**Background**

We supply finished toys to a large toy brand that reopens the price every year. It wants a four-rotor flying toy with a camera for first-time pilots, who fly it indoors and in calm air outdoors and watch the picture on a phone. It is a cheap product, so every gram, screw and minute of assembly counts. Bought parts should be common types with more than one source.

**Goals**

- Live picture of 0.3 megapixel over Wi-Fi, looking ahead and slightly down. The owner can take the camera off by hand.
- 6 minutes of hovering flight with the camera on, from one 3.7 V lithium cell, drawing 17 W at most on average.
- Full lift of at least 1.25 times the flying weight with the cell half used.
- A bump into a flat wall at 1 m/s must not bring turning blades into contact with the wall or with the toy itself.
- A rotor held still by hair or grass must not burn out its motor.
- Lights that show from below at dusk.
- The owner changes the cell by hand; it is charged outside the toy. A repairer can change a motor with a small screwdriver.

**Constraints**

- 100,000 a year.
- At most 350 mm square and 90 mm high, everything fitted.
- At most 130 g ready to fly. The camera is the only payload.
- Hand control in the 2.4 GHz band.
- Use from 0 to 40 °C, in damp air but not in rain.
- The power switch must be reachable with the cell fitted.
- The choice of processes and suppliers is open.

---

**What 17 W has to lift**

The pieces add up to an estimated 120 g. The nominal mass is 108 g, but I size the lift on the heavier figure. Hover then needs 0.120 × 9.81 / 4 = 0.29 N from each rotor.

The power limit settles the propeller. A 135 mm disc needs an ideal 0.86 W for that lift, and about 1.6 W at the shaft with small blades. The simplest toy would put a 65 mm propeller straight on each motor. Ideal power rises as the diameter falls, so the four shafts would take about 13 W. Copper losses of about 3.6 W and the camera's 0.9 W carry that past 17 W. So I take 135 mm.

The large propeller can't sit directly on a small motor either. At full speed it needs 5.5 mN m. A 7 × 20 mm coreless motor gives 0.7 mN m per ampere, so it would need 7.9 A, and its 0.7 ohm alone would drop 5.5 V. It has to be geared.

**Spreading four discs over the square**

The rotor axes stand at ±80 mm, which leaves 25 mm between neighbouring tips. An X-shaped body carries them, 74 mm across the waists, with arms narrowing to 15 mm. The cell lies low in the middle, its centre 1 mm ahead of the craft's own, with the flight board above it and the camera below.

Flight hardly loads an arm: 0.44 N × 68 mm = 30 N mm at its root. Falls are what the shells must take. I make them as two ABS halves with 0.9 mm walls, joined at a level seam by eight screws from below. Both mould halves open along z, and windows in the floors let the steel form the hooks and camera stirrups without slides. The price is a long, thin flow: 128 mm from the centre to the end of a pod, or 142 times the wall. Filling is the main moulding risk. A flow study must settle it before the moulds are cut; if it fails, the shells need more gates or thicker walls.

**One mesh, held by one piece**

Nine teeth on sixty give 6.67:1 in one stage. At module 0.4 the centres are 13.8 mm apart, so the motor stands beside the rotor on the arm. At full throttle the motor gives 5.5 / (6.67 × 0.92) = 0.9 mN m, about 1.4 A with its own friction. It turns at 35,300 rpm and needs about 3.6 V at its terminals, which a full cell supplies. The board's 2 A limit allows about 8 mN m at the rotor.

I could seat one bearing in each shell and the motor in the lower one. But then four loose shafts would have to find their upper bushes at once as the top goes on. So one carrier holds motor, both bushes and gear centres. It is glass-filled nylon, which heat and damp move by about 0.03 mm over 13.8 mm, and the mesh tolerates 0.15 mm of extra centre distance. It snaps into the lower pod, so each drive stands by itself while the top goes on. Two screws then tie it to the upper shell.

The rotor turns on a 1.5 mm stainless shaft in two sintered bronze bushes, centred 16.6 mm apart. Ball bearings would cost more and gain little: lift presses the wheel's hub on the lower bush with 0.44 N over 6.2 mm², or 0.07 MPa. The wheel and the sleeve under the propeller are acetal, and the pinion is nylon. The shaft is headed from wire. The head carries the lift into the wheel, so lift doesn't depend on the wheel's press fit. At the top it does hang on the sleeve's knurled fit, which needs a pull test.

At full throttle each motor turns 1.4² × 0.7 = 1.4 W into heat. Downwash enters the cap's four windows, runs down round the can between the socket's ribs, and leaves by five slots in the pod's floor.

**Blades and walls**

A full ring round each rotor would add about 8 g of rim in all, mostly on sides that no wall can reach. I guard the outer 90° only. The polypropylene rim lies at 77 mm radius, about 8 mm outside the blade tips and 2.5 mm below them. It is slender, and that is a real compromise: a hard bump can bend it into the blades. Rim and spokes must therefore be made stiffer, by an amount to be found in bump tests at 1 m/s; the added grams will cost some lift and flight time.

**Current, wires and the stop**

The cell is a 500 mAh pouch, 43.3 × 25.5 × 7.5 mm. With every motor at 2 A plus the camera and small loads, it gives 8.3 A, against 9 A for its plug and 12.5 A for the cell. A cheap slide switch carries 0.3 A, so it feeds only the logic and turns on a main transistor for the motors.

The controller stops all four motors when one stays at 2 A for half a second. That puts 2.8 W × 0.5 s = 1.4 J into a blocked motor, which warms the whole motor by about 1 K, and its winding briefly by more. At a third of full throttle, though, a blocked motor draws only about 3.7 / 3 / 0.7 = 1.8 A, which never trips the stop but heats it at over 2 W without downwash. A turning rotor runs there at about 39% of full speed, and its motor draws only 0.1 + 1.3 × 0.39² = 0.3 A. So from a tenth of full throttle up, the controller also compares current with throttle, and stops all four motors when one stays above half its standing current for half a second. Below that, a blocked motor draws at most 4.2 / 10 / 0.7 = 0.6 A on a full cell. It then takes 0.6² × 0.7 = 0.25 W, which warms its 5 cm² can by about 50 K in still air. This protection depends on firmware still to be written.

The 42 × 38 mm board sits on silicone grommets, which keep out the gears' 60 × 88 = 5,300 Hz at full throttle. They are too stiff to stop the rotors' own 88 Hz, which the firmware must filter. Motor and lamp leads run inside the arms, pinched in slots in the lower shell's ribs, and each pair has its own keyed plug. The supply leads pass a fork in the deck, so a pull doesn't reach the solder. One lamp shines down through a clear lens under each arm.

**What the owner's hands touch**

The cell slides in from the rear on two rails. A small hump on each holds it while the door is open, and a pull tab brings it out. The door swings 180° and latches with a 1.2 mm overlap.

Screwing the camera on would be simpler, but it must come off by hand. Its four wings slide into stirrups under the belly. The rear pair is 3 mm narrower overall, so it goes on one way only. A tongue in the belly snaps down in front of the front pair, and a button ahead of the nose frees it.

**Putting it together, and opening it again**

Bushes, shaft, wheel, sleeve and motor go into each carrier on the bench. The lower shell takes lamps, switch, camera socket, deck, board and the four drives, all from above. Then the leads are plugged in, the top is closed, and the legs are pressed in over the arms' screws. Motor caps, guards, propellers, cell, door and camera follow.

To change a motor, the repairer takes off the propellers and the top, because the motor's plug is on the board. The legs are pulled out first, since they cover four of the shell's screws. Spare motors are supplied with pinion and plug fitted, so the job needs only a small screwdriver, but it isn't quick.

At this volume every hard plastic piece that I design is injection moulded, and those that repeat four times run at 400,000 a year. Motors, plugs, switch, cell and camera module are common bought types.

**Against the brief**

- Size: met. 318 mm square over the guards, 82 mm high on its legs; to be measured again with stiffer guards.
- Mass, 130 g: the estimate of 120 g leaves 130 − 120 = 10 g for stiffer guards; to be weighed with them.
- Lift: 4 × 0.44 / 1.18 = 1.5 times the weight on a full cell. I estimate 1.38 with the cell half used, but only 1.38 × 120 / 130 = 1.27 if stiffer guards take all 10 g; to be tested with them.
- Power: about 4.1 A × 3.7 V = 15.2 W in hover, of which the camera takes 0.9 W. The other 14.3 W grows with the mass to the power of 1.5, so at 130 g hover would need 0.9 + 14.3 × (130 / 120)^1.5 = 17 W, with nothing to spare. Stiffer guards should therefore add well below 10 g; to be tested with them.
- Flight time: not shown yet, with little reserve. Six minutes take 15.2 W × 0.1 h = 1.52 Wh, or 82% of the cell's 1.85 Wh, and 92% at the power limit. What the cell yields at over 4 A is to be tested; if that is too little, it must be a larger one, for which the bay has 1.5 mm of height.
- Wall bump at 1 m/s: not met with the slender guard, which is the weak spot; to be tested with the stiffer one.
- Blocked rotor: met on paper where the stop acts, after at most 1.4 J. At the lowest throttle 0.25 W can bring the can to 40 + 50 = 90 °C, and the motor's limit must be had from its maker. If it is lower, the stop must act below a tenth of throttle too; to be tested with the full firmware.
- Camera picture, angle and removal: met in layout, with 640 × 480 = 0.3 megapixel and the lens 8° down. The live Wi-Fi link and the catch force are to be tested.
- Lights: met in layout; their brightness at dusk is to be tested.
- Switch within reach with the cell fitted: met, in the belly beside the battery box.
- Cell change by hand: met in layout. Latch and pull tab should each need about 4 N; to be tested.
- Motor change with a small screwdriver: met in layout, since spares have pinion and plug fitted; that the legs pull out by hand is to be tested.
- 2.4 GHz control: the radio and its 31 mm wire antenna are provided; range to be tested.
- Heat and damp: the gear centres have room for it, 0.03 of 0.15 mm. The motors' temperature in flight at 40 °C isn't shown; if it is too high, the pods need larger vents. The whole toy is to be tested.
- Cost: not costed. Parts, 39 screws and assembly time must be priced before release, and a second source found for each bought part.

One need lies outside the targets. Without legs the toy would rest tilted on its camera and two pods, and a tilted toy can dart at a beginner as it lifts off. So every toy has four nylon legs that hold it level, with the camera 4 mm above the floor. They take 4 of the 90 − 78 = 12 mm that the height has to spare, and weigh about 2.5 g in all. The belly's screw wells are nearer the middle, but the door's latch swings under the rear right one. The legs therefore stand in the wells under the arms, 123 mm apart. Each goes in 6 mm deep, and only its four corners grip. That grip must survive landings and still yield to a repairer's hand, which is to be tested; take-off from the floor needs a trial too.

The model that follows still has the slender guard. It can't be released until that is changed.

design.py (build123d, millimetres) builds the pieces and their assembly, and ends with product, the parts list, where each made piece names the folder of its shop programs. Part 1 of 2:

FILE: design.py
"""Geared toy quadcopter with a Wi-Fi camera. x forward, y left; heights count from the seam between the shells."""

import functools
import math
from collections import namedtuple

from build123d import *


# ---- Airframe
SEAM = 51.7  # the seam's height above the floor; the legs keep the camera 4 clear of it
ROTOR_XY = 80
ROTOR_R = ROTOR_XY * math.sqrt(2)
ARMS = {"front left": 45, "front right": -45, "rear right": -135, "rear left": 135}
BLADE_ANGLES = (101, 28, 139, 58)
TURNS = (-1, 1, -1, 1)  # +1 is anticlockwise from above
WALL = 0.9
RIB = 0.9
DRAFT = 0.6
PLAY = 0.1
PRESS, FIRM, LIGHT = 0.05, 0.04, 0.02  # interference; FIRM for bushes and pinion, LIGHT in the thin sleeve, which the knurl holds
LEAD_IN = 0.5

# ---- Hull: the control net of half an arm, from the waist to the pod
WAIST, WAIST_RUN = 37, 8.5
ARM_RIM = ((45, 14), (64, 11.5), (84, 8.5), (104, 7.5))  # along the arm, half width
BACK = (24, 24, 16, 13.5, 12, 10)
BELLY = (-16, -16, -14, -8, -3.5, -3.5)
BACK_FULL, BELLY_FULL = (0.4, 0.5), (0.55, 0.55)  # fullness of crown and flank
RIDGE_LAG, FLANK_LEAN = 6, 0.035
VENTS, VENT_FIRST, VENT_PITCH, VENT_IN, VENT_SILL, VENT_W, VENT_L, VENT_SLANT = 4, 51.5, 3.5, 7.5, 4.7, 1.1, 10, 25
LINE_W, LINE_DEPTH, LINE_RING = 0.6, 0.2, 75
PANEL_LINE = ((17, 5), (28, 18), (42, 42), (50, 56))
PANEL_APEX = 1.9
SPRUE_D, SPRUE_STUB = 2, 0.55  # the upper shell is fed from inside, and the sprue is drilled off under the crown
ARM_RIBS = ((47, 11), (66, 7.2))  # along the arm, half the wire gap
WAIST_RIB, RIB_TOP, RIB_EAR = 32.5, -4.5, 1.5
WIRE_D, CLIP_W, CLIP_HORN, CLIP_TOP = 0.7, 1.2, 1.3, -0.5  # a slot in each rib pinches the leads, pair by pair
LAST_CLIP_Y, LAST_CLIP_Z = 4.5, -1.8  # beside the arm's screw

# ---- Tapping screws: 1.7 mm for shells, guards and door, 1.4 mm for the rest
SMALL_D, SMALL_PILOT_D, SMALL_CLEAR_D, SMALL_BOSS_D, SMALL_WELL_D = 1.4, 1.1, 1.6, 3, 3
SCREW_D, PILOT_D, CLEAR_D, BOSS_D, PILOT_DEPTH = 1.7, 1.35, 1.9, 3.6, 5.2
WELL_D, WELL_SEAT, TOWER_D = 4.1, 1.2, 5.4  # the well's mouth, and the floor under the screw's head
ARM_SCREW = 87
BELLY_SCREWS = [(x, y) for x in (36, -23) for y in (21.5, -21.5)]  # the door's latch swings under the last, so the legs stand in the arms' wells
TOWER_TOPS = (5, 5, 11.7, 11.7, 4.2, 4.2, 4.2, 4.2)  # the wells rise to meet short bosses, which are cored to the skin
WELL_ZS = (-14, -14, -19, -19)
PEG_W, FOOT_D = 3.2, 5  # the legs: across the flats, and the ball at the foot

# ---- Pod: origin on the rotor axis, x outward along the arm
POD_R, POD_TOP, POD_SHOULDER = 15, 10.5, 5.5
CUP_Z, CUP_EDGE, CUP_LEAN, CUP_LOBE_R, CUP_BLEND = -9.5, 2.5, 4, 7.2, 2
LOBE_R, LOBE_TOP = 7.4, 11
NECK_D, NECK_TOP = 8, 14
NOTCH_ANGLE, NOTCH_R, NOTCH_W, NOTCH_Z = 123, 11.8, 4.4, 5
CAP_R, CAP_TOP, CAP_WALL, CAP_EDGE, CAP_LEAN, CAP_DIMPLE_D = 7, 17.5, 1.1, 1.6, 2, 2.6
CAP_WINDOW_W, CAP_WINDOW_H, CAP_WINDOW_ANGLES = 4.6, 4.6, (40, 140, -140, -40)
LEG_W, LEG_Y = 2.8, 5.4  # the cap's two clips, which unhook when they are pinched
LEG_BARB, LEG_TIP, STOP_D = 0.45, 8.6, 1.4
MOTOR_HOLE_D, WIRE_NOTCH_R, WIRE_NOTCH_W = 9, 5.9, 3.4  # cooling air goes down round the can, and out through the cup's floor
CUP_VENTS, CUP_VENT, CUP_VENT_R, SHAFT_HOLE_D, SHAFT_RIM = 5, (6, 1.4), 7, 2.4, 0.7

# ---- Drive
MODULE, PINION_TEETH, WHEEL_TEETH, SHIFT, BACKLASH = 0.4, 9, 60, 0.35, 0.08
PINION_ADDENDUM, WHEEL_ADDENDUM = 1, 0.9  # contact ratio 1.36, and above 1 with the centres 0.15 wide
CENTRES = MODULE * (PINION_TEETH + WHEEL_TEETH) / 2
WHEEL_Z, WHEEL_FACE, WHEEL_WEB, WHEEL_RIM_R, WHEEL_HUB_D = -8, 1.8, 0.85, 10.5, 3.6
WHEEL_HOLES, WHEEL_HOLE_D, WHEEL_HOLE_R = 6, 5.6, 6.8
PINION_Z, PINION_L, PINION_COLLAR = -8.2, 3.4, 0.8
MOTOR_D, MOTOR_L, MOTOR_SHAFT_D, MOTOR_SHAFT_L, MOTOR_Z = 7, 20, 1, 5, -4.5  # 720 coreless motor
MOTOR_TAG = (-1.2, 1.1)
SHAFT_D, SHAFT_L, SHAFT_HEAD_D, SHAFT_HEAD_H, SHAFT_KNURL = 1.5, 30, 2.6, 0.6, 2.5
TIP_D, TIP_L, TIP_ROOM = 1.3, 5.5, 0.5  # knurled for the sleeve, and thin enough to pass the bushes
BUSH_D, BUSH_BORE, BUSH_L, BUSH_CHAMFER, BUSH_PROUD = 4, 1.53, 2, 0.2, 0.2  # porous bronze, soaked in oil
TUBE_D, TUBE_BORE, TUBE_Z = 5.5, 3.5, -4.2
RING_R, RING_W, RING_Z, RING_H, SPOKE_W, SPOKE_ANGLES = 13.5, 0.9, -3.2, 1.6, 0.9, (0, 62, 123, 180, -123, -62)
SOCKET_D, SOCKET_BORE, SOCKET_TOP, SOCKET_RIB_R, SOCKET_FLOOR, SOCKET_HOLE = 9.6, 7.8, 3, 0.6, 0.8, 5.2
SOCKET_Z = MOTOR_Z - SOCKET_FLOOR
LEDGE_R, LEDGE_ANGLES, SEAT_R, SEAT_ANGLES = 12.9, (0, 100, -100), 3.6, (105, 180, -105)  # under the carrier's ring, and under its socket
HOOK_ANGLES, HOOK_W, HOOK_BARB, HOOK_TOP, HOOK_WINDOW = (31, -31), 3, 0.4, 1.2, 1.1
HUB_D, HUB_Z, HUB_TOP = 5.4, 19, 30.3
HUB_CROWN = (7.6, 4.8)  # a flat for the sprue
HUB_SEAT, HUB_FLOOR = 28.2, 1.0
SLEEVE_D, SLEEVE_Z = 4.5, NECK_TOP + BUSH_PROUD + PLAY  # pressed on against a 0.2 feeler, which sets the end float
SPIGOT_D, SPIGOT_FLAT = 3.7, 1.55  # the flat drives the propeller, whose screw only holds it down
PROP_HEAD_D = 3

# ---- Blade: radius, leading edge y and z, trailing edge y and z, camber, thickness
BLADE = ((0, 3.3, 29.2, -3.3, 29.2, 0, 1.4), (4, 4.2, 29.6, -3.3, 28.5, 0.1, 1.4), (8.5, 5.8, 29.9, -5, 26.5, 0.7, 1.2),
         (14.5, 5.9, 29.9, -11.6, 22.7, 1.4, 1.0), (17, 5.9, 29.9, -12, 22.7, 1.4, 1.0), (64.5, 4.8, 29.6, -5.8, 27.7, 0.6, 0.9),
         (66.6, 4, 29.6, -5.6, 27.8, 0.5, 0.9), (67.5, 2, 29.7, -4.4, 28.1, 0.3, 0.85))
BLADE_LAND = 0.75  # blunt edges, so that the mould fills

# ---- Guard
GUARD_ANGLE, GUARD_WEB, GUARD_EDGE = 44.5, 4, 0.8
SPOKE_LINE = ((14.8, 11.1), (45, 14.8), (77, 23.4))  # radius and height, from root to rim
GUARD_RIM, GUARD_ROOT, GUARD_SPOKE, GUARD_KNUCKLE = (2.7, 3.6), (2.8, 3.6), (2.3, 2.7), (3.6, 4.1)  # width, height
CHANNEL_W, CHANNEL_TOP, CHANNEL_LAND = 1.2, 1.0, 3  # the rim is cored from below, between the spokes; the land is in degrees
ROOT_IN, ROOT_OUT, ROOT_ANGLE, ROOT_TOP, ROOT_SKIRT_Z, ROOT_EAR_R = 4.3, 15.8, 53, 13, 8, 2.6
ROOT_SLOT_R, ROOT_SLOT_W, ROOT_SLOT_ARC = 12.8, 1.5, 26
GUARD_SCREWS = ((5, 6.6), (5, -6.6))

# ---- Lamps
LAMP_AT, LENS_D, LENS_TIP = 78, 5, -7.6
LAMP_SEAT, LENS_FLANGE_D, LED_D, LED_FLANGE_H = -2, 6.6, 3, 1  # seat for a T-1 (3 mm) LED
LED_BACK = LAMP_SEAT + WALL + LED_FLANGE_H

# ---- Battery box, door and what sits in the belly
BOX_REAR, BOX_FRONT, BOX_Y, BOX_Z, BOX_TOP, BOX_DRAFT, BOX_EDGE = -29, 32, 15, -24.5, -6, 2, 1.6
BAY_Z, BAY_FRONT, BAY_Y, MOUTH_TOP = BOX_Z + WALL, 22.7, 13.5, -12.3  # for cells up to 44 x 26.5 x 9
RAIL_Y, RAIL_H, CELL_GUIDE_X = 8, 1.2, (-16, 0, 17)  # the rails leave room for the camera's click tongue
HUMP_X, HUMP_H, HUMP_RUN = -21.3, 0.6, 2.2  # a 15 degree ramp on each rail keeps the cell in while the door is open, and yields to a pull of about 4 N
SPREADER_D, SPREADER_H = 17, 0.7  # a thicker floor round the gate spreads the melt
CELL, CELL_REAR, CELL_Z = (43.3, 25.5, 7.5), -20.7, BAY_Z + RAIL_H  # 500 mAh pouch with its protection board
TAB_W, TAB_T, TAB_STUCK, TAB_OUT, TAB_FOLD, TAB_BACK = 10, 0.15, 12, 7, 1.1, 14  # unfolds 15 out of the open bay
PAD, PAD_RAMP, PAD_CORNER = (20, 8, 10), (11, 3.8), 1  # length, height, thickness
PAD_Z, STRAP_Y = CELL_Z + CELL[2] + 6, 5.5  # squeezed 25%, soft sponge of 30 kPa presses with 3 N, so that the cell doesn't rattle
HINGE, HINGE_D, DOOR_OPEN, DOOR_STOP_R = (-31.7, 17.7), 3.6, 180, 12
DOOR_X, DOOR_T, DOOR_Z, DOOR_TOP = -29.5, 1.25, BOX_Z + PLAY, MOUTH_TOP - 2 * PLAY
DOOR_LEDGE = 4
LATCH_Y, LATCH_T, LATCH_TIP_T, LATCH_H, LATCH_LIFT = -16.7, 2.3, 1.3, 5, 5.5  # the lift is in degrees; the arm tapers and is long enough to spring back
CATCH_X, CATCH_L, CATCH_H, BARB_H, BARB_GAP, BARB_RAMP = -15, 1.4, 1.55, 1.35, 0.15, 3  # square faces that overlap by 1.2
STIRRUPS = ((17, 11.7), (-16, 10.2))  # x, half width; the rear pair is narrower, so that the camera goes on one way only
STIRRUP_GAP, STIRRUP_LIP, STIRRUP_T, STIRRUP_RIB = 1.7, 1.5, 1.4, 1.3
WING_L, WING_T, WING_OUT, SPINE_Y, REST_D, GUSSET_T, GUSSET_H = 6, 1.6, 1, 3.5, 3.4, 1.3, 4.2
TONGUE_ROOT, TONGUE_TIP, TONGUE_W, TONGUE_BARB, BUTTON_L, BUTTON_H = 9.5, 29.2, 10, 0.9, 2.2, 1.6
BLISTER_Y, BLISTER_Z, SWITCH_X, CAMERA_SOCKET_X = 25, -15.5, -11.5, 11.5
SWITCH, KNOB, KNOB_L, SWITCH_TRAVEL, SWITCH_TAG, SWITCH_TAG_L = (8.5, 3.7, 3.5), 1.5, 4, 2, 2.5, 3.5  # SS-12D00
CELL_JACK = (-26.2, 5.5)

# ---- Headers: pitch, length, width, height, the width of the key's slot, and how far the plug stands out
Header = namedtuple("Header", "pitch length width height slot out")
EH2 = Header(2.5, 7.5, 3.8, 6, 1.5, 2)  # JST EH, 2 poles
PH2, PH3 = Header(2, 5.9, 4.5, 6, 1, 2), Header(2, 7.9, 4.5, 6, 3, 2)  # JST PH, 2 and 3 poles
PICO2 = Header(1.25, 4.25, 3.2, 4.2, 1, 1.3)  # Molex PicoBlade, 2 poles
HEADER_WALL = 0.6

# ---- Deck and flight board
DECK_Z, DECK_REAR, DECK_FRONT, DECK_Y, BEAM_T, BEAM_Z = -5.5, -27, 20.5, 18.5, 1.1, -8.5
DECK_SCREWS = [(x, y) for x in (15, -15) for y in (19.5, -19.5)]
FORK, FORK_W = (-23.4, -6), 1.1  # pinches the 1.2 mm supply leads, so that a pull doesn't reach the solder
BOARD, BOARD_T, BOARD_Z, BOARD_CORNER, BOARD_HOLE_D = (42, 38), 1.0, -1, 2, 3.8
BOARD_HOLES = [(x, y) for x in (17.6, -17.6) for y in (15.6, -15.6)]
DAMPER_D, DAMPER_H, DAMPER_GAP, STUD_D = 5, 1.8, 1.6, 3  # a grommet: each flange is squeezed from 1.8 to 1.6 when the screw seats on the stud
STUD_TOP = BOARD_Z + BOARD_T + DAMPER_GAP
QUARTERS = ((1, 1), (1, -1), (-1, -1), (-1, 1))
ARM_JACKS, LAMP_JACKS = ([(sx * x, sy * 15.9) for sx, sy in QUARTERS] for x in (4.35, 11.4))
SUPPLY_PADS = ((-18.6, 2.3), (-18.6, -2.3))  # plus, minus
SWITCH_JACK, CAMERA_JACK, ANTENNA_AT = (-18.2, 9.6), (17.6, 6.4), (18.6, -9.5)

# ---- Camera: x, half width, top, bottom
CAMERA = ((-34.5, 7.6, -27.3, -35), (-5, 10.2, -27.8, -42.8), (23.5, 11.5, -27, -48.1))
CAMERA_EDGE, CAMERA_TILT, CASE_WALL = 2.6, 8, 1.0
KEEL, KEEL_Y, KEEL_EDGE = ((-22, -35.5), (-19.5, -40.6), (4, -47.4), (6.5, -41)), 7.2, 2.4
KEEL_LUG, KEEL_LUG_Y = ((6.4, -45.5), 5, 1.6), 3.5  # middle, length and height; half width
CAMERA_LINE, CAMERA_LINE_W = ((-35, -32.4), (-5, -35.6), (24, -38.6)), 0.5
CAMERA_SCREWS, CAMERA_SEAT = ((-26, -32), (7, -34)), 6
GILLS, GILL_FIRST, GILL_PITCH, GILL_TOP, GILL_W, GILL_L = 7, -16, 3.1, -29, 1.2, (3.4, 5.4)
KEEL_GILLS, KEEL_GILL_FIRST, KEEL_GILL_PITCH, KEEL_GILL_L = 8, (-17.5, -38.7), 2.7, 2.6
HOOD_AT, HOOD_R, HOOD_NOSE = (23.2, 0, -39.5), 6, 3.6
ARCH_W, ARCH_TOP = 6, 9.2  # the opening over the hood
HOOD_SKIRT_R, HOOD_SKIRT_L, HOOD_KEY, EYE_D = 6.6, 3, 1.6, 5
VIDEO_BOARD, VIDEO_AT, VIDEO_TILT, LEAD_HOLE, LEAD_HOLE_D = (32, 13, 0.8), (-3, 0, -37.8), 11, (13.5, -34.5), 3.4

PODS = [Rot(0, 0, a) * Pos(ROTOR_R, 0) for a in ARMS.values()]
ARM_PLACES = [Rot(0, 0, a) for a in ARMS.values()]
NOTCHES = [Rot(0, 0, side * NOTCH_ANGLE) * Pos(NOTCH_R, 0) for side in (1, -1)]
SHELL_SCREWS = [Pos(x, y) for x, y in BELLY_SCREWS] + [arm * Pos(ARM_SCREW, 0) for arm in ARM_PLACES]
HOOD_PLACE = Pos(HOOD_AT) * Rot(0, 90 + CAMERA_TILT, 0)
LENS_BACK = -CASE_WALL - 3 * PLAY - HOOD_SKIRT_L
VIDEO_PLACE = Pos(VIDEO_AT) * Rot(0, VIDEO_TILT, 0)
LOW = (Align.CENTER, Align.CENTER, Align.MIN)
HIGH = (Align.CENTER, Align.CENTER, Align.MAX)


# ================================================================ Drafted features
def lean(height, draft=DRAFT):
    return abs(height) * math.tan(math.radians(draft))


def polar(r, angle):
    return r * math.cos(math.radians(angle)), r * math.sin(math.radians(angle))


def post(d, z0, z1, draft=DRAFT):
    """A round boss or core pin, d across at z0, narrowing toward z1 (widening, if the draft is negative)."""
    plane = Plane((0, 0, z0), x_dir=(1, 0, 0), z_dir=(0, 0, z1 - z0))
    if not draft:
        return Solid.make_cylinder(d / 2, abs(z1 - z0), plane)
    return Solid.make_cone(d / 2, d / 2 - lean(z1 - z0, draft), abs(z1 - z0), plane)


def slab(x0, x1, y0, y1, z0, z1, draft=DRAFT):
    """A rib or pocket with these sides at z0, narrowing toward z1 (widening, if the draft is negative)."""
    (x0, x1), (y0, y1), e = sorted((x0, x1)), sorted((y0, y1)), lean(z1 - z0, draft)
    near = [(x0, y0, z0), (x1, y0, z0), (x1, y1, z0), (x0, y1, z0)]
    far = [(x0 + e, y0 + e, z1), (x1 - e, y0 + e, z1), (x1 - e, y1 - e, z1), (x0 + e, y1 - e, z1)]
    sides = [[near[k - 1], near[k], far[k], far[k - 1]] for k in range(4)]
    return sewn([Face(Wire.make_polygon(corners)) for corners in (near, far, *sides)])


def rib(profile, thick=RIB, way=1):
    """A rib with this side view (x, z), thick at its free edge and drafted toward its root, which lies below (or above, with way -1)."""
    xs, zs = zip(*profile)
    with BuildPart(mode=Mode.PRIVATE) as shape:
        with BuildSketch(Plane.XZ):
            Polygon(*profile, align=None)
        extrude(amount=thick, both=True)
        add(slab(min(xs) - 1, max(xs) + 1, -thick / 2, thick / 2, *(max(zs) + PLAY, min(zs) - PLAY)[::way], -DRAFT), mode=Mode.INTERSECT)
    return shape.part


def sewn(faces):
    return Solid(Shell(faces)).fix()


def end_edges(shape, axis, k):
    return shape.faces().sort_by(axis)[k].edges()


# ================================================================ Skin
@functools.cache
def hull(up, inset=0.0):
    """The X-shaped body above or below the seam, inset from its outer face."""
    heights, (crown, flank) = (BACK, BACK_FULL) if up else (BELLY, BELLY_FULL)
    waist = (WAIST - inset) / math.sqrt(2)
    rim = [Vector(waist, waist), Vector(waist + WAIST_RUN, waist - WAIST_RUN), *(Vector(s, w) for s, w in ARM_RIM)]
    net = []
    for k, (edge, height) in enumerate(zip(rim, heights)):
        height -= math.copysign(inset, height)
        out = Vector(1, 1).normalized() if k < 2 else Vector(0, 1)
        if k >= 2:
            run = rim[min(k + 1, len(rim) - 1)] - rim[k - 1]
            edge = edge - out * inset * run.length / run.X
        ridge = crown * edge.X if k < 2 else edge.X - RIDGE_LAG * (k == 2)
        net.append([Vector(ridge if k else 0, 0, height), Vector(ridge, crown * edge.Y, height),
                    edge - out * FLANK_LEAN * flank * abs(height) + Vector(0, 0, flank * height), edge])
    faces, outline = [], []
    for angle in ARMS.values():
        halves = [[[Vector(p.X, side * p.Y, p.Z).rotate(Axis.Z, angle) for p in row] for row in net] for side in (1, -1)]
        tip = Edge.make_line(halves[0][-1][-1], halves[1][-1][-1])
        faces += [Face.make_bezier_surface(half) for half in halves]
        faces.append(Face(Wire([tip, *(Edge.make_bezier(*half[-1]) for half in halves)])))
        outline += [tip, *(Edge.make_bezier(*(row[-1] for row in half)) for half in halves)]
    return sewn([*faces, Face(Wire(outline))])


@functools.cache
def upper_skin(inset=0.0):
    with BuildPart() as dome:
        add(post(2 * (POD_R - inset), 0, POD_TOP - inset, 2))
        fillet(end_edges(dome, Axis.Z, -1), POD_SHOULDER - inset)
        with Locations((-CENTRES, 0)):
            add(post(2 * (LOBE_R - inset), 0, LOBE_TOP - inset, 1.5))
    with BuildPart() as skin:
        add(hull(True, inset))
        with Locations(*PODS):
            add(dome.part)
    return skin.part


BLISTERS = ((SWITCH_X, SWITCH[0], SWITCH[1]), (CAMERA_SOCKET_X, PH3.length, PH3.width))


def cup_plan(inset, z):
    """The gear's round and the pinion's lobe, blended."""
    big, small, lobe = POD_R + CUP_BLEND, CUP_LOBE_R + CUP_BLEND, Vector(-CENTRES, 0)
    x = (small ** 2 - big ** 2 - CENTRES ** 2) / (2 * CENTRES)
    blends = [Vector(x, side * math.sqrt(big ** 2 - x ** 2)) for side in (1, -1)]
    on_pod = [blend * ((POD_R - inset) / big) for blend in blends]
    on_lobe = [lobe + (blend - lobe) * ((CUP_LOBE_R - inset) / small) for blend in blends]
    with BuildSketch(Plane.XY.offset(z), mode=Mode.PRIVATE) as plan:
        with BuildLine():
            ThreePointArc(on_pod[0], (POD_R - inset, 0), on_pod[1])
            ThreePointArc(on_lobe[0], (inset - CENTRES - CUP_LOBE_R, 0), on_lobe[1])
            RadiusArc(on_pod[0], on_lobe[0], CUP_BLEND + inset)
            RadiusArc(on_lobe[1], on_pod[1], CUP_BLEND + inset)
        make_face()
    return plan.sketch


@functools.cache
def lower_skin(inset=0.0):
    with BuildPart() as cup:
        loft([cup_plan(inset, 0), cup_plan(inset + lean(CUP_Z + inset, CUP_LEAN), CUP_Z + inset)], ruled=True)
        fillet(end_edges(cup, Axis.Z, 0), CUP_EDGE - inset)
    with BuildPart() as box:  # open at the rear, whatever the inset
        rise = lean(inset, BOX_DRAFT)
        add(slab(BOX_REAR - rise, BOX_FRONT + rise - inset, inset - BOX_Y - rise, BOX_Y + rise - inset, BOX_Z + inset, BOX_TOP, -BOX_DRAFT))
        fillet([e for e in box.edges() if e.center().X > BOX_REAR + 1 and e.center().Z < BOX_TOP - 1], BOX_EDGE - inset)
    with BuildPart() as skin:
        add(hull(False, inset))
        add(box.part)
        with Locations(*PODS):
            add(cup.part)
        for x, length, width in BLISTERS:
            a, b = (size / 2 + PLAY + WALL - inset for size in (length, width))
            add(slab(x - a, x + a, BLISTER_Y - b, BLISTER_Y + b, BLISTER_Z + inset, BOX_TOP, -1))
    return skin.part


# ================================================================ Shells
@functools.cache
def upper_openings():
    """The vents in the arms' flanks and the screw notches in the pods' shoulders."""
    vent = slab(-VENT_W / 2, VENT_W / 2, 0, VENT_L, VENT_SILL, BACK[0], -1.5)
    notch = slab(-NOTCH_W / 2, POD_R - NOTCH_R + 1, -NOTCH_W / 2, NOTCH_W / 2, NOTCH_Z, POD_TOP + 1, -1.5)
    flanks = [Pos(VENT_FIRST + k * VENT_PITCH, side * VENT_IN) * Rot(0, 0, VENT_SLANT if side > 0 else 180 - VENT_SLANT) for k in range(VENTS) for side in (1, -1)]
    return [arm * flank * vent for arm in ARM_PLACES for flank in flanks] + [pod * place * notch for pod in PODS for place in NOTCHES]


def neck_bore():
    bore = post(TUBE_D + 2 * PLAY, NECK_TOP, POD_TOP - 2 * WALL, -DRAFT)
    return bore.fuse(post(TUBE_D + PLAY, POD_TOP - WALL + 2 * LEAD_IN, POD_TOP - 2 * WALL, -35))


def make_upper_shell():
    with BuildPart() as room:
        add(upper_skin(WALL))
        for place, foot in zip(SHELL_SCREWS, TOWER_TOPS):
            add(place * post(2 * SCREW_D, foot, BACK[0], -DRAFT).cut(post(PILOT_D, foot, BACK[0], 0)), mode=Mode.SUBTRACT)
        crown = BACK[0] - WALL
        add(post(SPRUE_D, BACK[0], crown - SPRUE_STUB, 1).cut(post(SPRUE_D, crown - SPRUE_STUB, crown, 59)), mode=Mode.SUBTRACT)
        with PolarLocations(LAMP_AT, len(ARMS), 45):  # stands between the lamp's leads, and keeps lamp and lens down
            add(slab(-LED_D / 3, LED_D / 3, -RIB / 2, RIB / 2, LED_BACK + PLAY, BACK[0], -DRAFT), mode=Mode.SUBTRACT)
        with Locations(*PODS):
            with Locations(*GUARD_SCREWS):
                add(post(BOSS_D, POD_TOP - PILOT_DEPTH, POD_TOP, -DRAFT), mode=Mode.SUBTRACT)
            with Locations(*NOTCHES):
                half = NOTCH_W / 2 + WALL
                add(slab(-half, POD_R - NOTCH_R + 1, -half, half, NOTCH_Z - WALL, POD_TOP, -1.5), mode=Mode.SUBTRACT)
    with BuildPart() as lines:  # panel lines: a ring round each arm, and a bow from front arm to rear arm
        with BuildSketch(Plane.XY.offset(-1)):
            for side in (1, -1):
                with BuildLine(mode=Mode.PRIVATE) as bow:
                    Spline(*((-x, side * y) for x, y in PANEL_LINE[::-1]), (0, side * PANEL_APEX), *((x, side * y) for x, y in PANEL_LINE))
                trace(bow.line, LINE_W)
            with PolarLocations(LINE_RING, len(ARMS), 45):
                Rectangle(LINE_W, 2 * POD_R)
        extrude(amount=BACK[0] + 2)
        add(hull(True, LINE_DEPTH), mode=Mode.SUBTRACT)
    with BuildPart() as shell:
        add(upper_skin())
        add(lines.part, mode=Mode.SUBTRACT)
        with Locations(*PODS):
            add(post(NECK_D, NECK_TOP, POD_TOP - WALL / 2, -1))
        add(room.part, mode=Mode.SUBTRACT)
        add(upper_openings(), mode=Mode.SUBTRACT)
        with BuildPart(mode=Mode.PRIVATE) as holes:
            add(neck_bore())
            with Locations(*GUARD_SCREWS):
                add(post(PILOT_D, POD_TOP + 1, POD_TOP - PILOT_DEPTH - 1, 0))
            with Locations(*NOTCHES):
                add(post(SMALL_CLEAR_D, NOTCH_Z + 1, NOTCH_Z - 2 * WALL, 0))
            with BuildSketch(Plane((-CENTRES, 0, LOBE_TOP - 2 * WALL))):
                Circle(MOTOR_HOLE_D / 2)
                with Locations((-WIRE_NOTCH_R / 2, 0)):
                    RectangleRounded(WIRE_NOTCH_R, WIRE_NOTCH_W, 1)
                Rectangle(LEG_W + 3 * PLAY, 2 * (LEG_Y + PLAY))
            extrude(amount=3 * WALL)
        with Locations(*PODS):
            add(holes.part, mode=Mode.SUBTRACT)
    return shell.part


def screw_wells():
    return [place * post(WELL_D, min(WELL_ZS), top - WELL_SEAT) for place, top in zip(SHELL_SCREWS, TOWER_TOPS)]


def stirrup_windows():
    """The steel that forms each stirrup's lip comes down through the box's floor."""
    return [slab(x - WING_L / 2 - PLAY, x + WING_L / 2 - WING_OUT, side * (y - STIRRUP_LIP), side * y, BOX_Z - STIRRUP_GAP, BAY_Z + 0.2, 0)
            for x, y in STIRRUPS for side in (1, -1)]


STIRRUP_Z = BOX_Z - STIRRUP_GAP - STIRRUP_T
CAMERA_CATCH = STIRRUPS[0][0] + WING_L / 2 + PLAY
HOOK_Z = RING_Z + RING_H + PLAY
HOOKS = [pod * Rot(0, 0, a) for pod in PODS for a in HOOK_ANGLES]


def hook_windows():
    """The steel that forms each hook's barb comes up through the cup's floor."""
    return [place * slab(RING_R + PLAY - HOOK_WINDOW, RING_R + PLAY, -HOOK_W / 2 - PLAY, HOOK_W / 2 + PLAY, HOOK_Z, CUP_Z - 1, -DRAFT) for place in HOOKS]


def seat_rib(inner, radius, z, top):
    """A ledge at z for a round of this radius, and a guide with a lead-in that centres it."""
    guide, wall = radius + PLAY, radius + 5 * LEAD_IN
    return rib(((inner - lean(z - CUP_Z), CUP_Z), (wall, CUP_Z), (wall, top), (guide + 1.5 * LEAD_IN, top), (guide + 0.02, top - 2 * LEAD_IN), (guide, z), (inner, z)))


def make_lower_shell():
    ribs = [arm * slab(s - RIB / 2, s + RIB / 2, side * gap, side * 2 * POD_R, RIB_EAR, BELLY[0], -DRAFT) for arm in ARM_PLACES for s, gap in (*ARM_RIBS, (ARM_SCREW, 2)) for side in (1, -1)]
    ribs += [slab(-RIB / 2, RIB / 2, side * WAIST_RIB, side * (WAIST + 2), RIB_EAR, BELLY[0], -DRAFT) for side in (1, -1)]
    with BuildPart() as room:
        add(lower_skin(WALL))
        add(ribs, mode=Mode.SUBTRACT)
        with Locations(*ARM_PLACES):
            for s, gap in ARM_RIBS:
                thick, horn = RIB / 2 + lean(RIB_EAR - RIB_TOP), RIB / 2 + lean(RIB_EAR - CLIP_TOP)
                add(slab(s - thick, s + thick, -gap - 1, gap + 1, RIB_TOP, BELLY[0], -DRAFT), mode=Mode.SUBTRACT)
                add([slab(s - horn, s + horn, side * CLIP_W / 2, side * (CLIP_W / 2 + CLIP_HORN), CLIP_TOP, RIB_TOP, -DRAFT) for side in (1, -1)], mode=Mode.SUBTRACT)
            with Locations((LAMP_AT, 0)):
                add(post(LENS_D + 2 * WALL, LAMP_SEAT, CUP_Z, -DRAFT), mode=Mode.SUBTRACT)
        towers = [place * post(TOWER_D, top, BELLY[0], -DRAFT) for place, top in zip(SHELL_SCREWS, TOWER_TOPS)]
        add(towers, mode=Mode.SUBTRACT)
        with Locations(*DECK_SCREWS):
            add(post(SMALL_BOSS_D, DECK_Z, BELLY[0], -DRAFT), mode=Mode.SUBTRACT)
        with Locations(*BOARD_HOLES):  # a rib under each of the deck's studs takes the push on the board's plugs
            add(slab(-DAMPER_D / 2, DAMPER_D / 2, -RIB / 2, RIB / 2, DECK_Z, BELLY[0], -DRAFT), mode=Mode.SUBTRACT)
        with Locations(*[pod * Rot(0, 0, a) for pod in PODS for a in LEDGE_ANGLES]):  # these carry and centre the carrier's ring
            add(seat_rib(LEDGE_R, RING_R, RING_Z, -2 * PLAY), mode=Mode.SUBTRACT)
        with Locations(*[pod * Pos(-CENTRES, 0) * Rot(0, 0, a) for pod in PODS for a in SEAT_ANGLES]):  # these carry the motor's socket, and clock the carrier
            add(seat_rib(SEAT_R, SOCKET_D / 2, SOCKET_Z, SOCKET_Z + 1.9), mode=Mode.SUBTRACT)
        add(post(SPREADER_D, BAY_Z, BAY_Z + SPREADER_H, 70), mode=Mode.SUBTRACT)
        with Locations((0, RAIL_Y), (0, -RAIL_Y)):  # a rail with a hump at the mouth, and the front stop
            add(rib(((BOX_REAR + 0.3, BOX_Z), (BAY_FRONT + 1, BOX_Z), (BAY_FRONT + 1, CELL_Z), (HUMP_X, CELL_Z),
                     (HUMP_X - HUMP_RUN, CELL_Z + HUMP_H), (HUMP_X - HUMP_RUN - 0.5, CELL_Z + HUMP_H), (BOX_REAR + 0.3, BAY_Z - PLAY))), mode=Mode.SUBTRACT)
            add(slab(BAY_FRONT, BOX_FRONT, -BEAM_T / 2, BEAM_T / 2, CELL_Z + CELL[2] - 2, BOX_Z, -DRAFT), mode=Mode.SUBTRACT)
        add([slab(x - RIB / 2, x + RIB / 2, side * BAY_Y, side * BOX_Y, BAY_Z + CELL[2], BOX_Z, -DRAFT) for x in CELL_GUIDE_X for side in (1, -1)], mode=Mode.SUBTRACT)
    with BuildPart() as ears:  # the ribs' ends rise into the upper shell and locate it; the screws' towers stand clear above the leads
        add(ribs + towers)
        add(hull(True, WALL + PLAY), mode=Mode.INTERSECT)
    with BuildPart() as lintel:  # shuts the battery box above the door
        mouth = BOX_REAR - lean(MOUTH_TOP - BOX_Z, BOX_DRAFT)
        with BuildSketch(Plane.XZ):
            Polygon((mouth, MOUTH_TOP), (BOX_REAR - lean(BOX_TOP - BOX_Z, BOX_DRAFT), BOX_TOP), (DOOR_X - DOOR_T - PLAY, BOX_TOP), (DOOR_X - DOOR_T, MOUTH_TOP), align=None)
        extrude(amount=BOX_Y + 1, both=True)
    # Two hooks snap over each carrier's ring: they tie the cup to the carrier, which is screwed to the upper shell, and their backs locate the dome.
    face, back = RING_R + PLAY, POD_R - WALL - PLAY
    hook = rib(((face, CUP_Z + CUP_EDGE), (back, CUP_Z + CUP_EDGE), (POD_R - WALL / 2, 0), (back, 0), (back - PLAY, HOOK_TOP), (RING_R, HOOK_TOP),
                (RING_R - HOOK_BARB, HOOK_Z + 0.9), (RING_R - HOOK_BARB, HOOK_Z), (face, HOOK_Z)), HOOK_W)
    with BuildPart() as shell:
        add(lower_skin())
        add([Pos(x, y) * post(WELL_D + 2 * WALL, z, BOX_TOP, -DRAFT) for (x, y), z in zip(BELLY_SCREWS, WELL_ZS)])
        with Locations(HINGE):
            add(post(HINGE_D + 2 * WALL, DOOR_TOP + PLAY, BOX_TOP, -DRAFT))
            add(post(HINGE_D, DOOR_TOP + PLAY, DOOR_Z - PLAY))
            stop = HINGE[0] - DOOR_X + DOOR_T - lean(DOOR_TOP - DOOR_Z)  # the open door lies against this lug
            add(slab(stop, stop + 1.6, DOOR_STOP_R - 2, DOOR_STOP_R + 2, DOOR_TOP - 2, BOX_TOP, -DRAFT))
        add(slab(CATCH_X - CATCH_L, CATCH_X, -BOX_Y - CATCH_H, BOX_EDGE - BOX_Y, BOX_Z, BOX_TOP, -DRAFT))
        add(lintel.part)
        with Locations(*[pod * Pos(-CENTRES, 0) for pod in PODS]):  # a rim guards the end of the motor's shaft
            add(post(SHAFT_HOLE_D + 2 * WALL, CUP_Z - SHAFT_RIM, CUP_Z, -20))
        # Stirrups for the camera: each is shut at its rear, where the wing stops, and has two ribs outside.
        for x, y in STIRRUPS:
            rear, front = x - WING_L / 2 - PLAY - STIRRUP_T, x + WING_L / 2 - WING_OUT
            for side in (1, -1):
                add(slab(rear, front, side * (y - STIRRUP_LIP), side * (y + STIRRUP_T), BOX_Z, STIRRUP_Z))
                add([slab(at - STIRRUP_RIB, at, side * y, side * (y + STIRRUP_T + STIRRUP_RIB), BAY_Z, STIRRUP_Z) for at in (x - 1.5, front - 2 * PLAY)])
        add(room.part, mode=Mode.SUBTRACT)
        add(ears.part)
        with Locations(*HOOKS):
            add(hook)
        add(stirrup_windows() + hook_windows(), mode=Mode.SUBTRACT)
        add(post(REST_D, STIRRUP_Z, BOX_Z, -3))
        # The click tongue holds the camera's front wing by a square barb, and lets go when its button, ahead of the nose, is pressed up.
        with BuildSketch(Plane.XY.offset(BOX_Z - 1)):
            with Locations((TONGUE_ROOT, 0)):
                Rectangle(TONGUE_TIP - TONGUE_ROOT + WALL, TONGUE_W + 2 * WALL, align=(Align.MIN, Align.CENTER))
                Rectangle(TONGUE_TIP - TONGUE_ROOT, TONGUE_W, align=(Align.MIN, Align.CENTER), mode=Mode.SUBTRACT)
        extrude(amount=WALL + 2, mode=Mode.SUBTRACT)
        with BuildSketch(Plane.XZ):
            Polygon((CAMERA_CATCH, BOX_Z), (CAMERA_CATCH, BOX_Z - TONGUE_BARB), (CAMERA_CATCH + 1, BOX_Z - TONGUE_BARB), (CAMERA_CATCH + 3, BOX_Z), align=None)
            Polygon((TONGUE_TIP - BUTTON_L, BOX_Z), (TONGUE_TIP - BUTTON_L + 0.6, BOX_Z - BUTTON_H), (TONGUE_TIP - 0.6, BOX_Z - BUTTON_H), (TONGUE_TIP, BOX_Z), align=None)
        extrude(amount=TONGUE_W / 2, both=True)
        # holes
        add(screw_wells(), mode=Mode.SUBTRACT)
        add([place * post(CLEAR_D, top + 1, top - WELL_SEAT - 1, 0) for place, top in zip(SHELL_SCREWS, TOWER_TOPS)], mode=Mode.SUBTRACT)
        with Locations(*[arm * Pos(ARM_SCREW, LAST_CLIP_Y) for arm in ARM_PLACES]):
            add(slab(-RIB, RIB, -CLIP_W / 2, CLIP_W / 2, LAST_CLIP_Z, RIB_EAR + 1, -1), mode=Mode.SUBTRACT)
        with Locations(*DECK_SCREWS):
            add(post(SMALL_PILOT_D, DECK_Z, DECK_Z - PILOT_DEPTH, 0), mode=Mode.SUBTRACT)
        with Locations(HINGE):
            add(post(PILOT_D, DOOR_Z - PLAY, DOOR_Z + PILOT_DEPTH + 0.3, 0), mode=Mode.SUBTRACT)
        with PolarLocations(LAMP_AT, len(ARMS), 45):
            add(post(LENS_D, 0, CUP_Z, 0), mode=Mode.SUBTRACT)
        with BuildSketch(Plane.XY.offset(CUP_Z - 1)):  # in each cup's floor: vents, and room for the motor's shaft
            with Locations(*PODS):
                with PolarLocations(CUP_VENT_R, CUP_VENTS):
                    SlotOverall(*CUP_VENT)
                with Locations((-CENTRES, 0)):
                    Circle(SHAFT_HOLE_D / 2)
        extrude(amount=WALL + 1.5, mode=Mode.SUBTRACT)
        with BuildSketch(Plane((0, BLISTER_Y, BLISTER_Z - 1))):
            with Locations((SWITCH_X, 0)):
                Rectangle(KNOB + SWITCH_TRAVEL + 0.8, KNOB + 0.6)
            with Locations((CAMERA_SOCKET_X, 0)):  # passes a JST PHR-3 plug with its key ribs
                Rectangle(PH3.length - 0.8, PH3.width - 0.8)
                Rectangle(PH3.slot + 1.2, PH3.width / 2 + PLAY, align=(Align.CENTER, Align.MAX))
        extrude(amount=WALL + 2, mode=Mode.SUBTRACT)
    return shell.part


def make_leg():  # only its four corners grip the well; the mould parts through two of them, so that the flats have draft
    top, ball = TOWER_TOPS[-1] - WELL_SEAT - 0.83 * SCREW_D - PLAY, FOOT_D / 2 - SEAM  # it ends just under the screw's head
    with BuildPart() as leg:
        add(post(WELL_D + PRESS, min(WELL_ZS), top))
        add(post(WELL_D + PRESS, min(WELL_ZS), ball, 0))
        add(slab(-PEG_W / 2, PEG_W / 2, -PEG_W / 2, PEG_W / 2, ball - 1, top + 1, 0), mode=Mode.INTERSECT)
        with Locations((0, 0, ball)):
            Sphere(FOOT_D / 2)
    return leg.part


def cap_skin(inset=0.0):
    with BuildPart() as skin:
        add(post(2 * (CAP_R - inset), LOBE_TOP, CAP_TOP - inset, CAP_LEAN))
        fillet(end_edges(skin, Axis.Z, -1), CAP_EDGE - inset)
    return skin.part


LEG_Z = LOBE_TOP - WALL - PLAY  # the barbs' catching face


def cap_slots():
    """The steel that forms each clip's back and barb comes down through the cap's side."""
    return [slab(-LEG_W / 2 - PLAY, LEG_W / 2 + PLAY, side * LEG_Y, side * (CAP_R + 1), LEG_Z, CAP_TOP + 1, -DRAFT) for side in (1, -1)]


def cap_dimple():
    return post(CAP_DIMPLE_D, CAP_TOP, CAP_TOP - LINE_DEPTH, 45)


def make_motor_cap():
    window = slab(MOTOR_D / 2, 2 * CAP_R, -CAP_WINDOW_W / 2, CAP_WINDOW_W / 2, LOBE_TOP, LOBE_TOP + CAP_WINDOW_H, 3)
    leg = rib(((LEG_Y - CAP_WALL + PLAY, LEG_TIP), (LEG_Y - PLAY / 2, LEG_TIP), (LEG_Y + LEG_BARB, LEG_Z - 0.3), (LEG_Y + LEG_BARB, LEG_Z), (LEG_Y, LEG_Z),
               (LEG_Y, CAP_TOP - WALL / 2), (LEG_Y - CAP_WALL, CAP_TOP - WALL / 2)), LEG_W, way=-1)
    with BuildPart() as cap:
        add(cap_skin())
        add(cap_skin(CAP_WALL), mode=Mode.SUBTRACT)
        add([Rot(0, 0, a) * window for a in CAP_WINDOW_ANGLES], mode=Mode.SUBTRACT)
        with PolarLocations(0, 2, 90):
            add(leg)
        add(cap_slots(), mode=Mode.SUBTRACT)
        with Locations((MOTOR_D / 3, 0)):  # keeps the motor down in its socket
            add(post(STOP_D, MOTOR_Z + MOTOR_L + PLAY, CAP_TOP - WALL / 2, -2))
        add(cap_dimple(), mode=Mode.SUBTRACT)
    return cap.part


# ================================================================ Guard and propeller
def rib_section(width, height):
    """Widest at half height, where the mould parts."""
    with BuildSketch(mode=Mode.PRIVATE) as section:
        narrow = width / 2 - lean(height / 2, 3)
        Polygon((width / 2, 0), (narrow, height / 2), (-narrow, height / 2), (-width / 2, 0), (-narrow, -height / 2), (narrow, -height / 2), align=None)
        fillet([v for v in section.vertices() if abs(v.Y) > PLAY], GUARD_EDGE)
    return section.sketch


def sector(r0, r1, angle):
    """A ring sector about +x, reaching angle to each side."""
    with BuildSketch(mode=Mode.PRIVATE) as shape:
        with BuildLine():
            for r in (r0, r1):
                ThreePointArc(polar(r, -angle), (r, 0), polar(r, angle))
            for side in (1, -1):
                Line(polar(r0, side * angle), polar(r1, side * angle))
        make_face()
    return shape.sketch


def rim_channels():
    rim_r, rim_z = SPOKE_LINE[-1]
    depth, arc = GUARD_RIM[1] - CHANNEL_TOP + PLAY, GUARD_ANGLE - 2.5 * CHANNEL_LAND
    with BuildPart(mode=Mode.PRIVATE) as channel:
        with BuildSketch(Plane.XZ):
            with Locations((rim_r, rim_z - GUARD_RIM[1] / 2 - PLAY)):
                Trapezoid(CHANNEL_W, depth, 89, align=(Align.CENTER, Align.MIN))
        revolve(axis=Axis.Z, revolution_arc=arc)
    return [Rot(0, 0, start) * channel.part for start in (1.5 * CHANNEL_LAND, CHANNEL_LAND - GUARD_ANGLE)]


def make_guard():
    rim_r, rim_z = SPOKE_LINE[-1]
    path = Edge.make_three_point_arc(*((r, 0, z) for r, z in SPOKE_LINE))
    with BuildPart() as spoke:
        for t in (0, 0.25, 0.5, 0.75, 1):  # deepest at the root
            with BuildSketch(Plane(path @ t, x_dir=(0, 1, 0), z_dir=path % t)):
                add(rib_section(*(root + t * (end - root) for root, end in zip(GUARD_ROOT, GUARD_SPOKE))))
        loft()
    with BuildPart() as knuckle:  # rounds off each corner
        with BuildSketch(Plane.XZ):
            add(rib_section(*GUARD_KNUCKLE))
            split(bisect_by=Plane.YZ)
        revolve(axis=Axis.Z)
    with BuildPart() as guard:
        with BuildSketch(Plane.XZ.rotated((0, 0, -GUARD_ANGLE))):
            with Locations((rim_r, rim_z)):
                add(rib_section(*GUARD_RIM))
        revolve(axis=Axis.Z, revolution_arc=2 * GUARD_ANGLE)
        with Locations(*[(*polar(rim_r, side * GUARD_ANGLE), rim_z) for side in (1, -1)]):
            add(knuckle.part)
        with PolarLocations(0, 3, -GUARD_ANGLE, 3 * GUARD_ANGLE):
            add(spoke.part)
        with BuildSketch(Plane(path @ 1, x_dir=(0, 1, 0), z_dir=(path % 1).cross(Vector(0, 1, 0)))):  # web where the middle spoke meets the rim
            reach, back = GUARD_WEB + GUARD_SPOKE[0] / 2 - PLAY, GUARD_WEB + GUARD_RIM[0] / 2 - PLAY
            with Locations((0, 0.3)):
                Rectangle(2 * reach, back - 0.3, align=(Align.CENTER, Align.MIN))
            with Locations((reach, back), (-reach, back)):
                Circle(GUARD_WEB, mode=Mode.SUBTRACT)
        extrude(amount=GUARD_SPOKE[1] / 2 - GUARD_EDGE + 0.15, both=True)
        with BuildSketch(Plane.XZ.rotated((0, 0, -ROOT_ANGLE))):  # plate and skirt that sit on the pod
            Polygon((ROOT_IN, POD_TOP), (ROOT_OUT - 1.4, POD_TOP), (ROOT_OUT - 1.2, ROOT_SKIRT_Z), (ROOT_OUT - 0.15, ROOT_SKIRT_Z),
                    (ROOT_OUT, POD_TOP + 1.1), (ROOT_OUT - 0.05, ROOT_TOP), (ROOT_IN, ROOT_TOP), align=None)
        revolve(axis=Axis.Z, revolution_arc=2 * ROOT_ANGLE)
        with Locations(*GUARD_SCREWS):
            add(post(2 * ROOT_EAR_R, POD_TOP, ROOT_TOP, 1))
        with BuildSketch(Plane.XY.offset(POD_TOP)):
            with Locations(*GUARD_SCREWS):
                Circle(CLEAR_D / 2)
            with PolarLocations(0, 2, -GUARD_ANGLE / 2, 2 * GUARD_ANGLE):
                add(sector(ROOT_SLOT_R - ROOT_SLOT_W / 2, ROOT_SLOT_R + ROOT_SLOT_W / 2, ROOT_SLOT_ARC / 2))
        extrude(amount=ROOT_TOP - POD_TOP, mode=Mode.SUBTRACT)
        add(rim_channels(), mode=Mode.SUBTRACT)
    return guard.part


def blade_line(row, hand, edge, middle):
    """A cambered line from leading to trailing edge, lifted by edge at its ends and by middle at half chord."""
    x, y0, z0, y1, z1, camber, _ = row
    crest = (z0 + z1) / 2 + 2 * (camber + middle) - edge
    return Edge.make_bezier((x, hand * y0, z0 + edge), (x, hand * (y0 + y1) / 2, crest), (x, hand * y1, z1 + edge))


def blade_section(row, hand):
    top, under = (blade_line(row, hand, way * BLADE_LAND / 2, way * row[-1] / 2) for way in (1, -1))
    return Face(Wire([top, Edge.make_line(top @ 1, under @ 1), under, Edge.make_line(under @ 0, top @ 0)]))


def spigot(grow=0.0):
    """The round with a flat by which the sleeve drives the propeller."""
    with BuildPart(mode=Mode.PRIVATE) as shape:
        top = HUB_SEAT - HUB_FLOOR - (0 if grow else PLAY)
        add(post(SPIGOT_D + 2 * grow, HUB_Z, top))
        add(slab(-SPIGOT_D, SPIGOT_FLAT + grow, -SPIGOT_D, SPIGOT_D, HUB_Z, top), mode=Mode.INTERSECT)
    return shape.part


def head_recess():
    return post(PROP_HEAD_D, HUB_SEAT, HUB_TOP + 1, -1)

def propeller(hand):
    with BuildPart() as blade:
        loft([blade_section(row, hand) for row in BLADE], ruled=True)
    with BuildPart() as prop:
        with PolarLocations(0, 2):
            add(blade.part)
        add(post(HUB_D, HUB_Z, BLADE[0][2], -DRAFT))
        with BuildSketch(Plane.XY.offset(BLADE[0][2])):
            SlotOverall(*HUB_CROWN)
        extrude(amount=HUB_TOP - BLADE[0][2])
        add([spigot(PRESS), head_recess()], mode=Mode.SUBTRACT)
        add(post(SMALL_CLEAR_D, HUB_Z, HUB_TOP, 0), mode=Mode.SUBTRACT)
    return prop.part


def make_propeller_a():  # anticlockwise
    return propeller(1)


def make_propeller_b():  # clockwise
    return propeller(-1)


# ================================================================ Drive
SHAFT_Z = WHEEL_Z + SHAFT_HEAD_H  # under the head
SHAFT_TOP = SHAFT_Z + SHAFT_L
TIP_Z = SHAFT_TOP - TIP_L
BUSH_ZS = (TUBE_Z - BUSH_PROUD, NECK_TOP + BUSH_PROUD - BUSH_L)


def make_sleeve():
    with BuildPart() as sleeve:
        add(post(SLEEVE_D, HUB_Z, SLEEVE_Z))
        add(spigot())
        chamfer(end_edges(sleeve, Axis.Z, -1), 0.15)
        add(post(SHAFT_D - LIGHT, SLEEVE_Z, TIP_Z + TIP_ROOM, 0), mode=Mode.SUBTRACT)
        add(post(TIP_D - LIGHT, SLEEVE_Z, SHAFT_TOP + TIP_ROOM, 0), mode=Mode.SUBTRACT)
        add(post(SHAFT_D + 0.4, SLEEVE_Z, SLEEVE_Z + 0.5, 30), mode=Mode.SUBTRACT)
        add(post(SMALL_PILOT_D, SLEEVE_Z, HUB_SEAT, 0), mode=Mode.SUBTRACT)
    return sleeve.part


SHAFT_PROFILE = ((0, WHEEL_Z), (SHAFT_HEAD_D / 2 - 0.2, WHEEL_Z), (SHAFT_HEAD_D / 2, WHEEL_Z + 0.2), (SHAFT_HEAD_D / 2, SHAFT_Z),
                 (SHAFT_D / 2, SHAFT_Z), (SHAFT_D / 2, TIP_Z - 0.3), (TIP_D / 2, TIP_Z),
                 (TIP_D / 2, SHAFT_TOP - 0.3), (TIP_D / 2 - 0.15, SHAFT_TOP), (0, SHAFT_TOP))


def make_rotor_shaft():
    with BuildPart() as shaft:
        with BuildSketch(Plane.XZ):
            Polygon(*SHAFT_PROFILE, align=None)
        revolve(axis=Axis.Z)
    return shaft.part


def make_bush():
    with BuildPart() as bush:
        with BuildSketch(Plane.XZ):  # each chamfer ends in a flat, so that the punch has no feather edge
            r, c = BUSH_D / 2, BUSH_CHAMFER
            Polygon((0, 0), (r - 2 * c, 0), (r - c, c), (r, c), (r, BUSH_L - c), (r - c, BUSH_L - c), (r - 2 * c, BUSH_L), (0, BUSH_L), align=None)
        revolve(axis=Axis.Z)
        Hole(BUSH_BORE / 2)
    return bush.part


def gear_outline(teeth, shift, addendum, backlash=0.0):
    """Involute teeth at 20 degrees, the first centred on +x."""
    pressure, pitch = math.radians(20), MODULE * teeth / 2
    base, root, tip = pitch * math.cos(pressure), pitch + MODULE * (shift - 1.25), pitch + MODULE * (shift + addendum)
    thick = MODULE * (math.pi / 2 + 2 * shift * math.tan(pressure)) - backlash
    involute = lambda a: math.tan(a) - a
    half = lambda r: math.degrees(thick / (2 * pitch) + involute(pressure) - involute(math.acos(min(base / r, 1))))
    start = max(base, root)
    with BuildSketch(mode=Mode.PRIVATE) as outline:
        with BuildLine():
            for k in range(teeth):
                at = 360 * k / teeth
                for side in (1, -1):
                    ThreePointArc(*(polar(r, at + side * half(r)) for r in (start, (start + tip) / 2, tip)))
                    if root < base:
                        Line(polar(root, at + side * half(root)), polar(base, at + side * half(base)))
                Line(polar(tip, at - half(tip)), polar(tip, at + half(tip)))
                Line(polar(root, at + half(root)), polar(root, at + 360 / teeth - half(root)))
        make_face()
    return outline.sketch


def make_wheel():
    with BuildPart() as wheel:
        extrude(Pos(0, 0, WHEEL_Z) * gear_outline(WHEEL_TEETH, -SHIFT, WHEEL_ADDENDUM, BACKLASH), amount=WHEEL_FACE, dir=(0, 0, 1))
        add(post(2 * WHEEL_RIM_R, WHEEL_Z + WHEEL_WEB, WHEEL_Z + WHEEL_FACE, -2), mode=Mode.SUBTRACT)
        add(post(WHEEL_HUB_D, WHEEL_Z, BUSH_ZS[0] - PLAY, 1))
        with PolarLocations(WHEEL_HOLE_R, WHEEL_HOLES):
            add(post(WHEEL_HOLE_D, WHEEL_Z, 0, 0), mode=Mode.SUBTRACT)
        add(post(SHAFT_D - PRESS, WHEEL_Z, 0, 0), mode=Mode.SUBTRACT)
        add(post(SHAFT_HEAD_D + 2 * PLAY, WHEEL_Z, SHAFT_Z, 1), mode=Mode.SUBTRACT)
    return wheel.part


PINION_D = MODULE * (PINION_TEETH + 2 * (SHIFT + PINION_ADDENDUM))


def make_pinion():  # its collar runs above the wheel, and backs the teeth and the press fit
    with BuildPart() as pinion:
        extrude(gear_outline(PINION_TEETH, SHIFT, PINION_ADDENDUM), amount=PINION_L - PINION_COLLAR, dir=(0, 0, 1))
        add(post(PINION_D + PLAY, PINION_L - PINION_COLLAR, PINION_L, 0))
        Hole((MOTOR_SHAFT_D - FIRM) / 2)
        add(post(MOTOR_SHAFT_D + 0.3, PINION_L, PINION_L - 0.4, 30), mode=Mode.SUBTRACT)
    return pinion.part


def carrier_bores():
    """What the upper half of the mould cores out: the motor's socket, the upper bush's seat and the tube's bore."""
    with BuildPart(mode=Mode.PRIVATE) as socket:  # four straight ribs grip the can, which stands on their feet; air passes between them
        add(post(SOCKET_BORE, SOCKET_Z, SOCKET_TOP + 1, -DRAFT))
        with PolarLocations((MOTOR_D - PRESS) / 2 + SOCKET_RIB_R, 4, 45):
            add([post(2 * SOCKET_RIB_R, SOCKET_Z, SOCKET_TOP - 1, 0), post(2 * SOCKET_RIB_R, SOCKET_TOP - 1, SOCKET_TOP, 20)], mode=Mode.SUBTRACT)
        with PolarLocations(0, 4, 45):
            add(slab(SOCKET_HOLE / 2, SOCKET_D / 2, -0.9, 0.9, SOCKET_Z, MOTOR_Z, 0), mode=Mode.SUBTRACT)
    return [Pos(-CENTRES, 0) * socket.part, post(BUSH_D - FIRM, BUSH_ZS[1], NECK_TOP + 1, 0), post(TUBE_BORE, BUSH_ZS[1], BUSH_ZS[0] + BUSH_L)]


def make_carrier():  # glass-filled, so that damp and the motor's heat move the gear centres by 0.03 at most
    with BuildPart() as carrier:
        with BuildSketch(Plane.XY.offset(RING_Z)):
            Circle(RING_R)
            Circle(RING_R - RING_W, mode=Mode.SUBTRACT)
            for angle in SPOKE_ANGLES:
                Rectangle(RING_R - RING_W / 2, SPOKE_W, rotation=angle, align=(Align.MIN, Align.CENTER))
        extrude(amount=RING_H)
        foot = TUBE_D + 2 * lean(NECK_TOP - RING_Z)
        add([post(foot, RING_Z, NECK_TOP), post(foot, RING_Z, TUBE_Z)])
        chamfer(end_edges(carrier, Axis.Z, -1), 0.3)
        with Locations((-CENTRES, 0)):
            add([post(SOCKET_D, RING_Z, SOCKET_TOP), post(SOCKET_D, RING_Z, SOCKET_Z)])
        with Locations(*NOTCHES):
            add(post(SMALL_BOSS_D, RING_Z, NOTCH_Z - WALL))
            add(post(SMALL_PILOT_D, NOTCH_Z, RING_Z + WALL, 0), mode=Mode.SUBTRACT)
            add(post(SMALL_CLEAR_D, NOTCH_Z - WALL, NOTCH_Z - WALL - LEAD_IN, 30), mode=Mode.SUBTRACT)
        for bore in carrier_bores():
            add(bore, mode=Mode.SUBTRACT)
        add(post(BUSH_D - FIRM, BUSH_ZS[0] + BUSH_L, CUP_Z, 0), mode=Mode.SUBTRACT)
        add(post(BUSH_D + 0.3, NECK_TOP, NECK_TOP - 0.4, 30), mode=Mode.SUBTRACT)
        add(post(BUSH_D + 0.3, TUBE_Z, TUBE_Z + 0.4, 30), mode=Mode.SUBTRACT)
    return carrier.part


def make_motor_can():  # stands shaft down, its front face on z = 0
    with BuildPart() as can:
        Cylinder(MOTOR_D / 2, MOTOR_L, align=LOW)
        chamfer(can.edges().filter_by(GeomType.CIRCLE), 0.3)
        Cylinder(MOTOR_SHAFT_D / 2 + 0.02, MOTOR_L - 3, align=LOW, mode=Mode.SUBTRACT)
        with Locations(*[(MOTOR_TAG[0], side * MOTOR_TAG[1], MOTOR_L) for side in (1, -1)]):
            Cylinder(0.5, 0.7, align=LOW)
    return can.part


def make_motor_rotor():
    with BuildPart() as rotor:
        add(post(MOTOR_SHAFT_D, -MOTOR_SHAFT_L, MOTOR_L - 3 - PLAY, 0))
        chamfer(end_edges(rotor, Axis.Z, 0), 0.1)
    return rotor.part


# ================================================================ Lamps, deck, door
def make_lamp_lens():
    with BuildPart() as lens:
        for d, tip, mode in ((LENS_D + PRESS, LENS_TIP, Mode.ADD), (LED_D + PLAY, LENS_TIP + WALL + PLAY, Mode.SUBTRACT)):
            with BuildSketch(Plane.XZ):
                with BuildLine():
                    Polyline((0, tip), (0, LAMP_SEAT + WALL), (d / 2, LAMP_SEAT + WALL), (d / 2, tip + d / 2))
                    RadiusArc((d / 2, tip + d / 2), (0, tip), d / 2)
                make_face()
            revolve(axis=Axis.Z, mode=mode)
            if mode == Mode.ADD:
                add(post(LENS_FLANGE_D, LAMP_SEAT + WALL, LAMP_SEAT, 1))
    return lens.part


def make_led():
    with BuildPart() as led:
        Cylinder(LED_D / 2, 5.2, align=LOW)
        fillet(end_edges(led, Axis.Z, -1), LED_D / 2 - 0.05)
        Cylinder(1.9, LED_FLANGE_H, align=LOW)
        with Locations((1.27, 0), (-1.27, 0)):
            Box(0.5, 0.5, 4, align=HIGH)
    return led.part


BLISTER_FLOOR = BLISTER_Z + WALL
BEAM_END, STRAP_X = BLISTER_Y - 1, CAMERA_SOCKET_X - BEAM_T / 2


def strap_room():
    """The steel that comes down through the deck's window onto the strap."""
    return slab(-STRAP_X, STRAP_X, -STRAP_Y - 1, STRAP_Y + 1, DECK_Z, PAD_Z + RIB, 2)


def stud_cores():
    return [Pos(x, y) * post(DAMPER_D / 2, DECK_Z, STUD_TOP - PILOT_DEPTH, 1) for x, y in BOARD_HOLES]
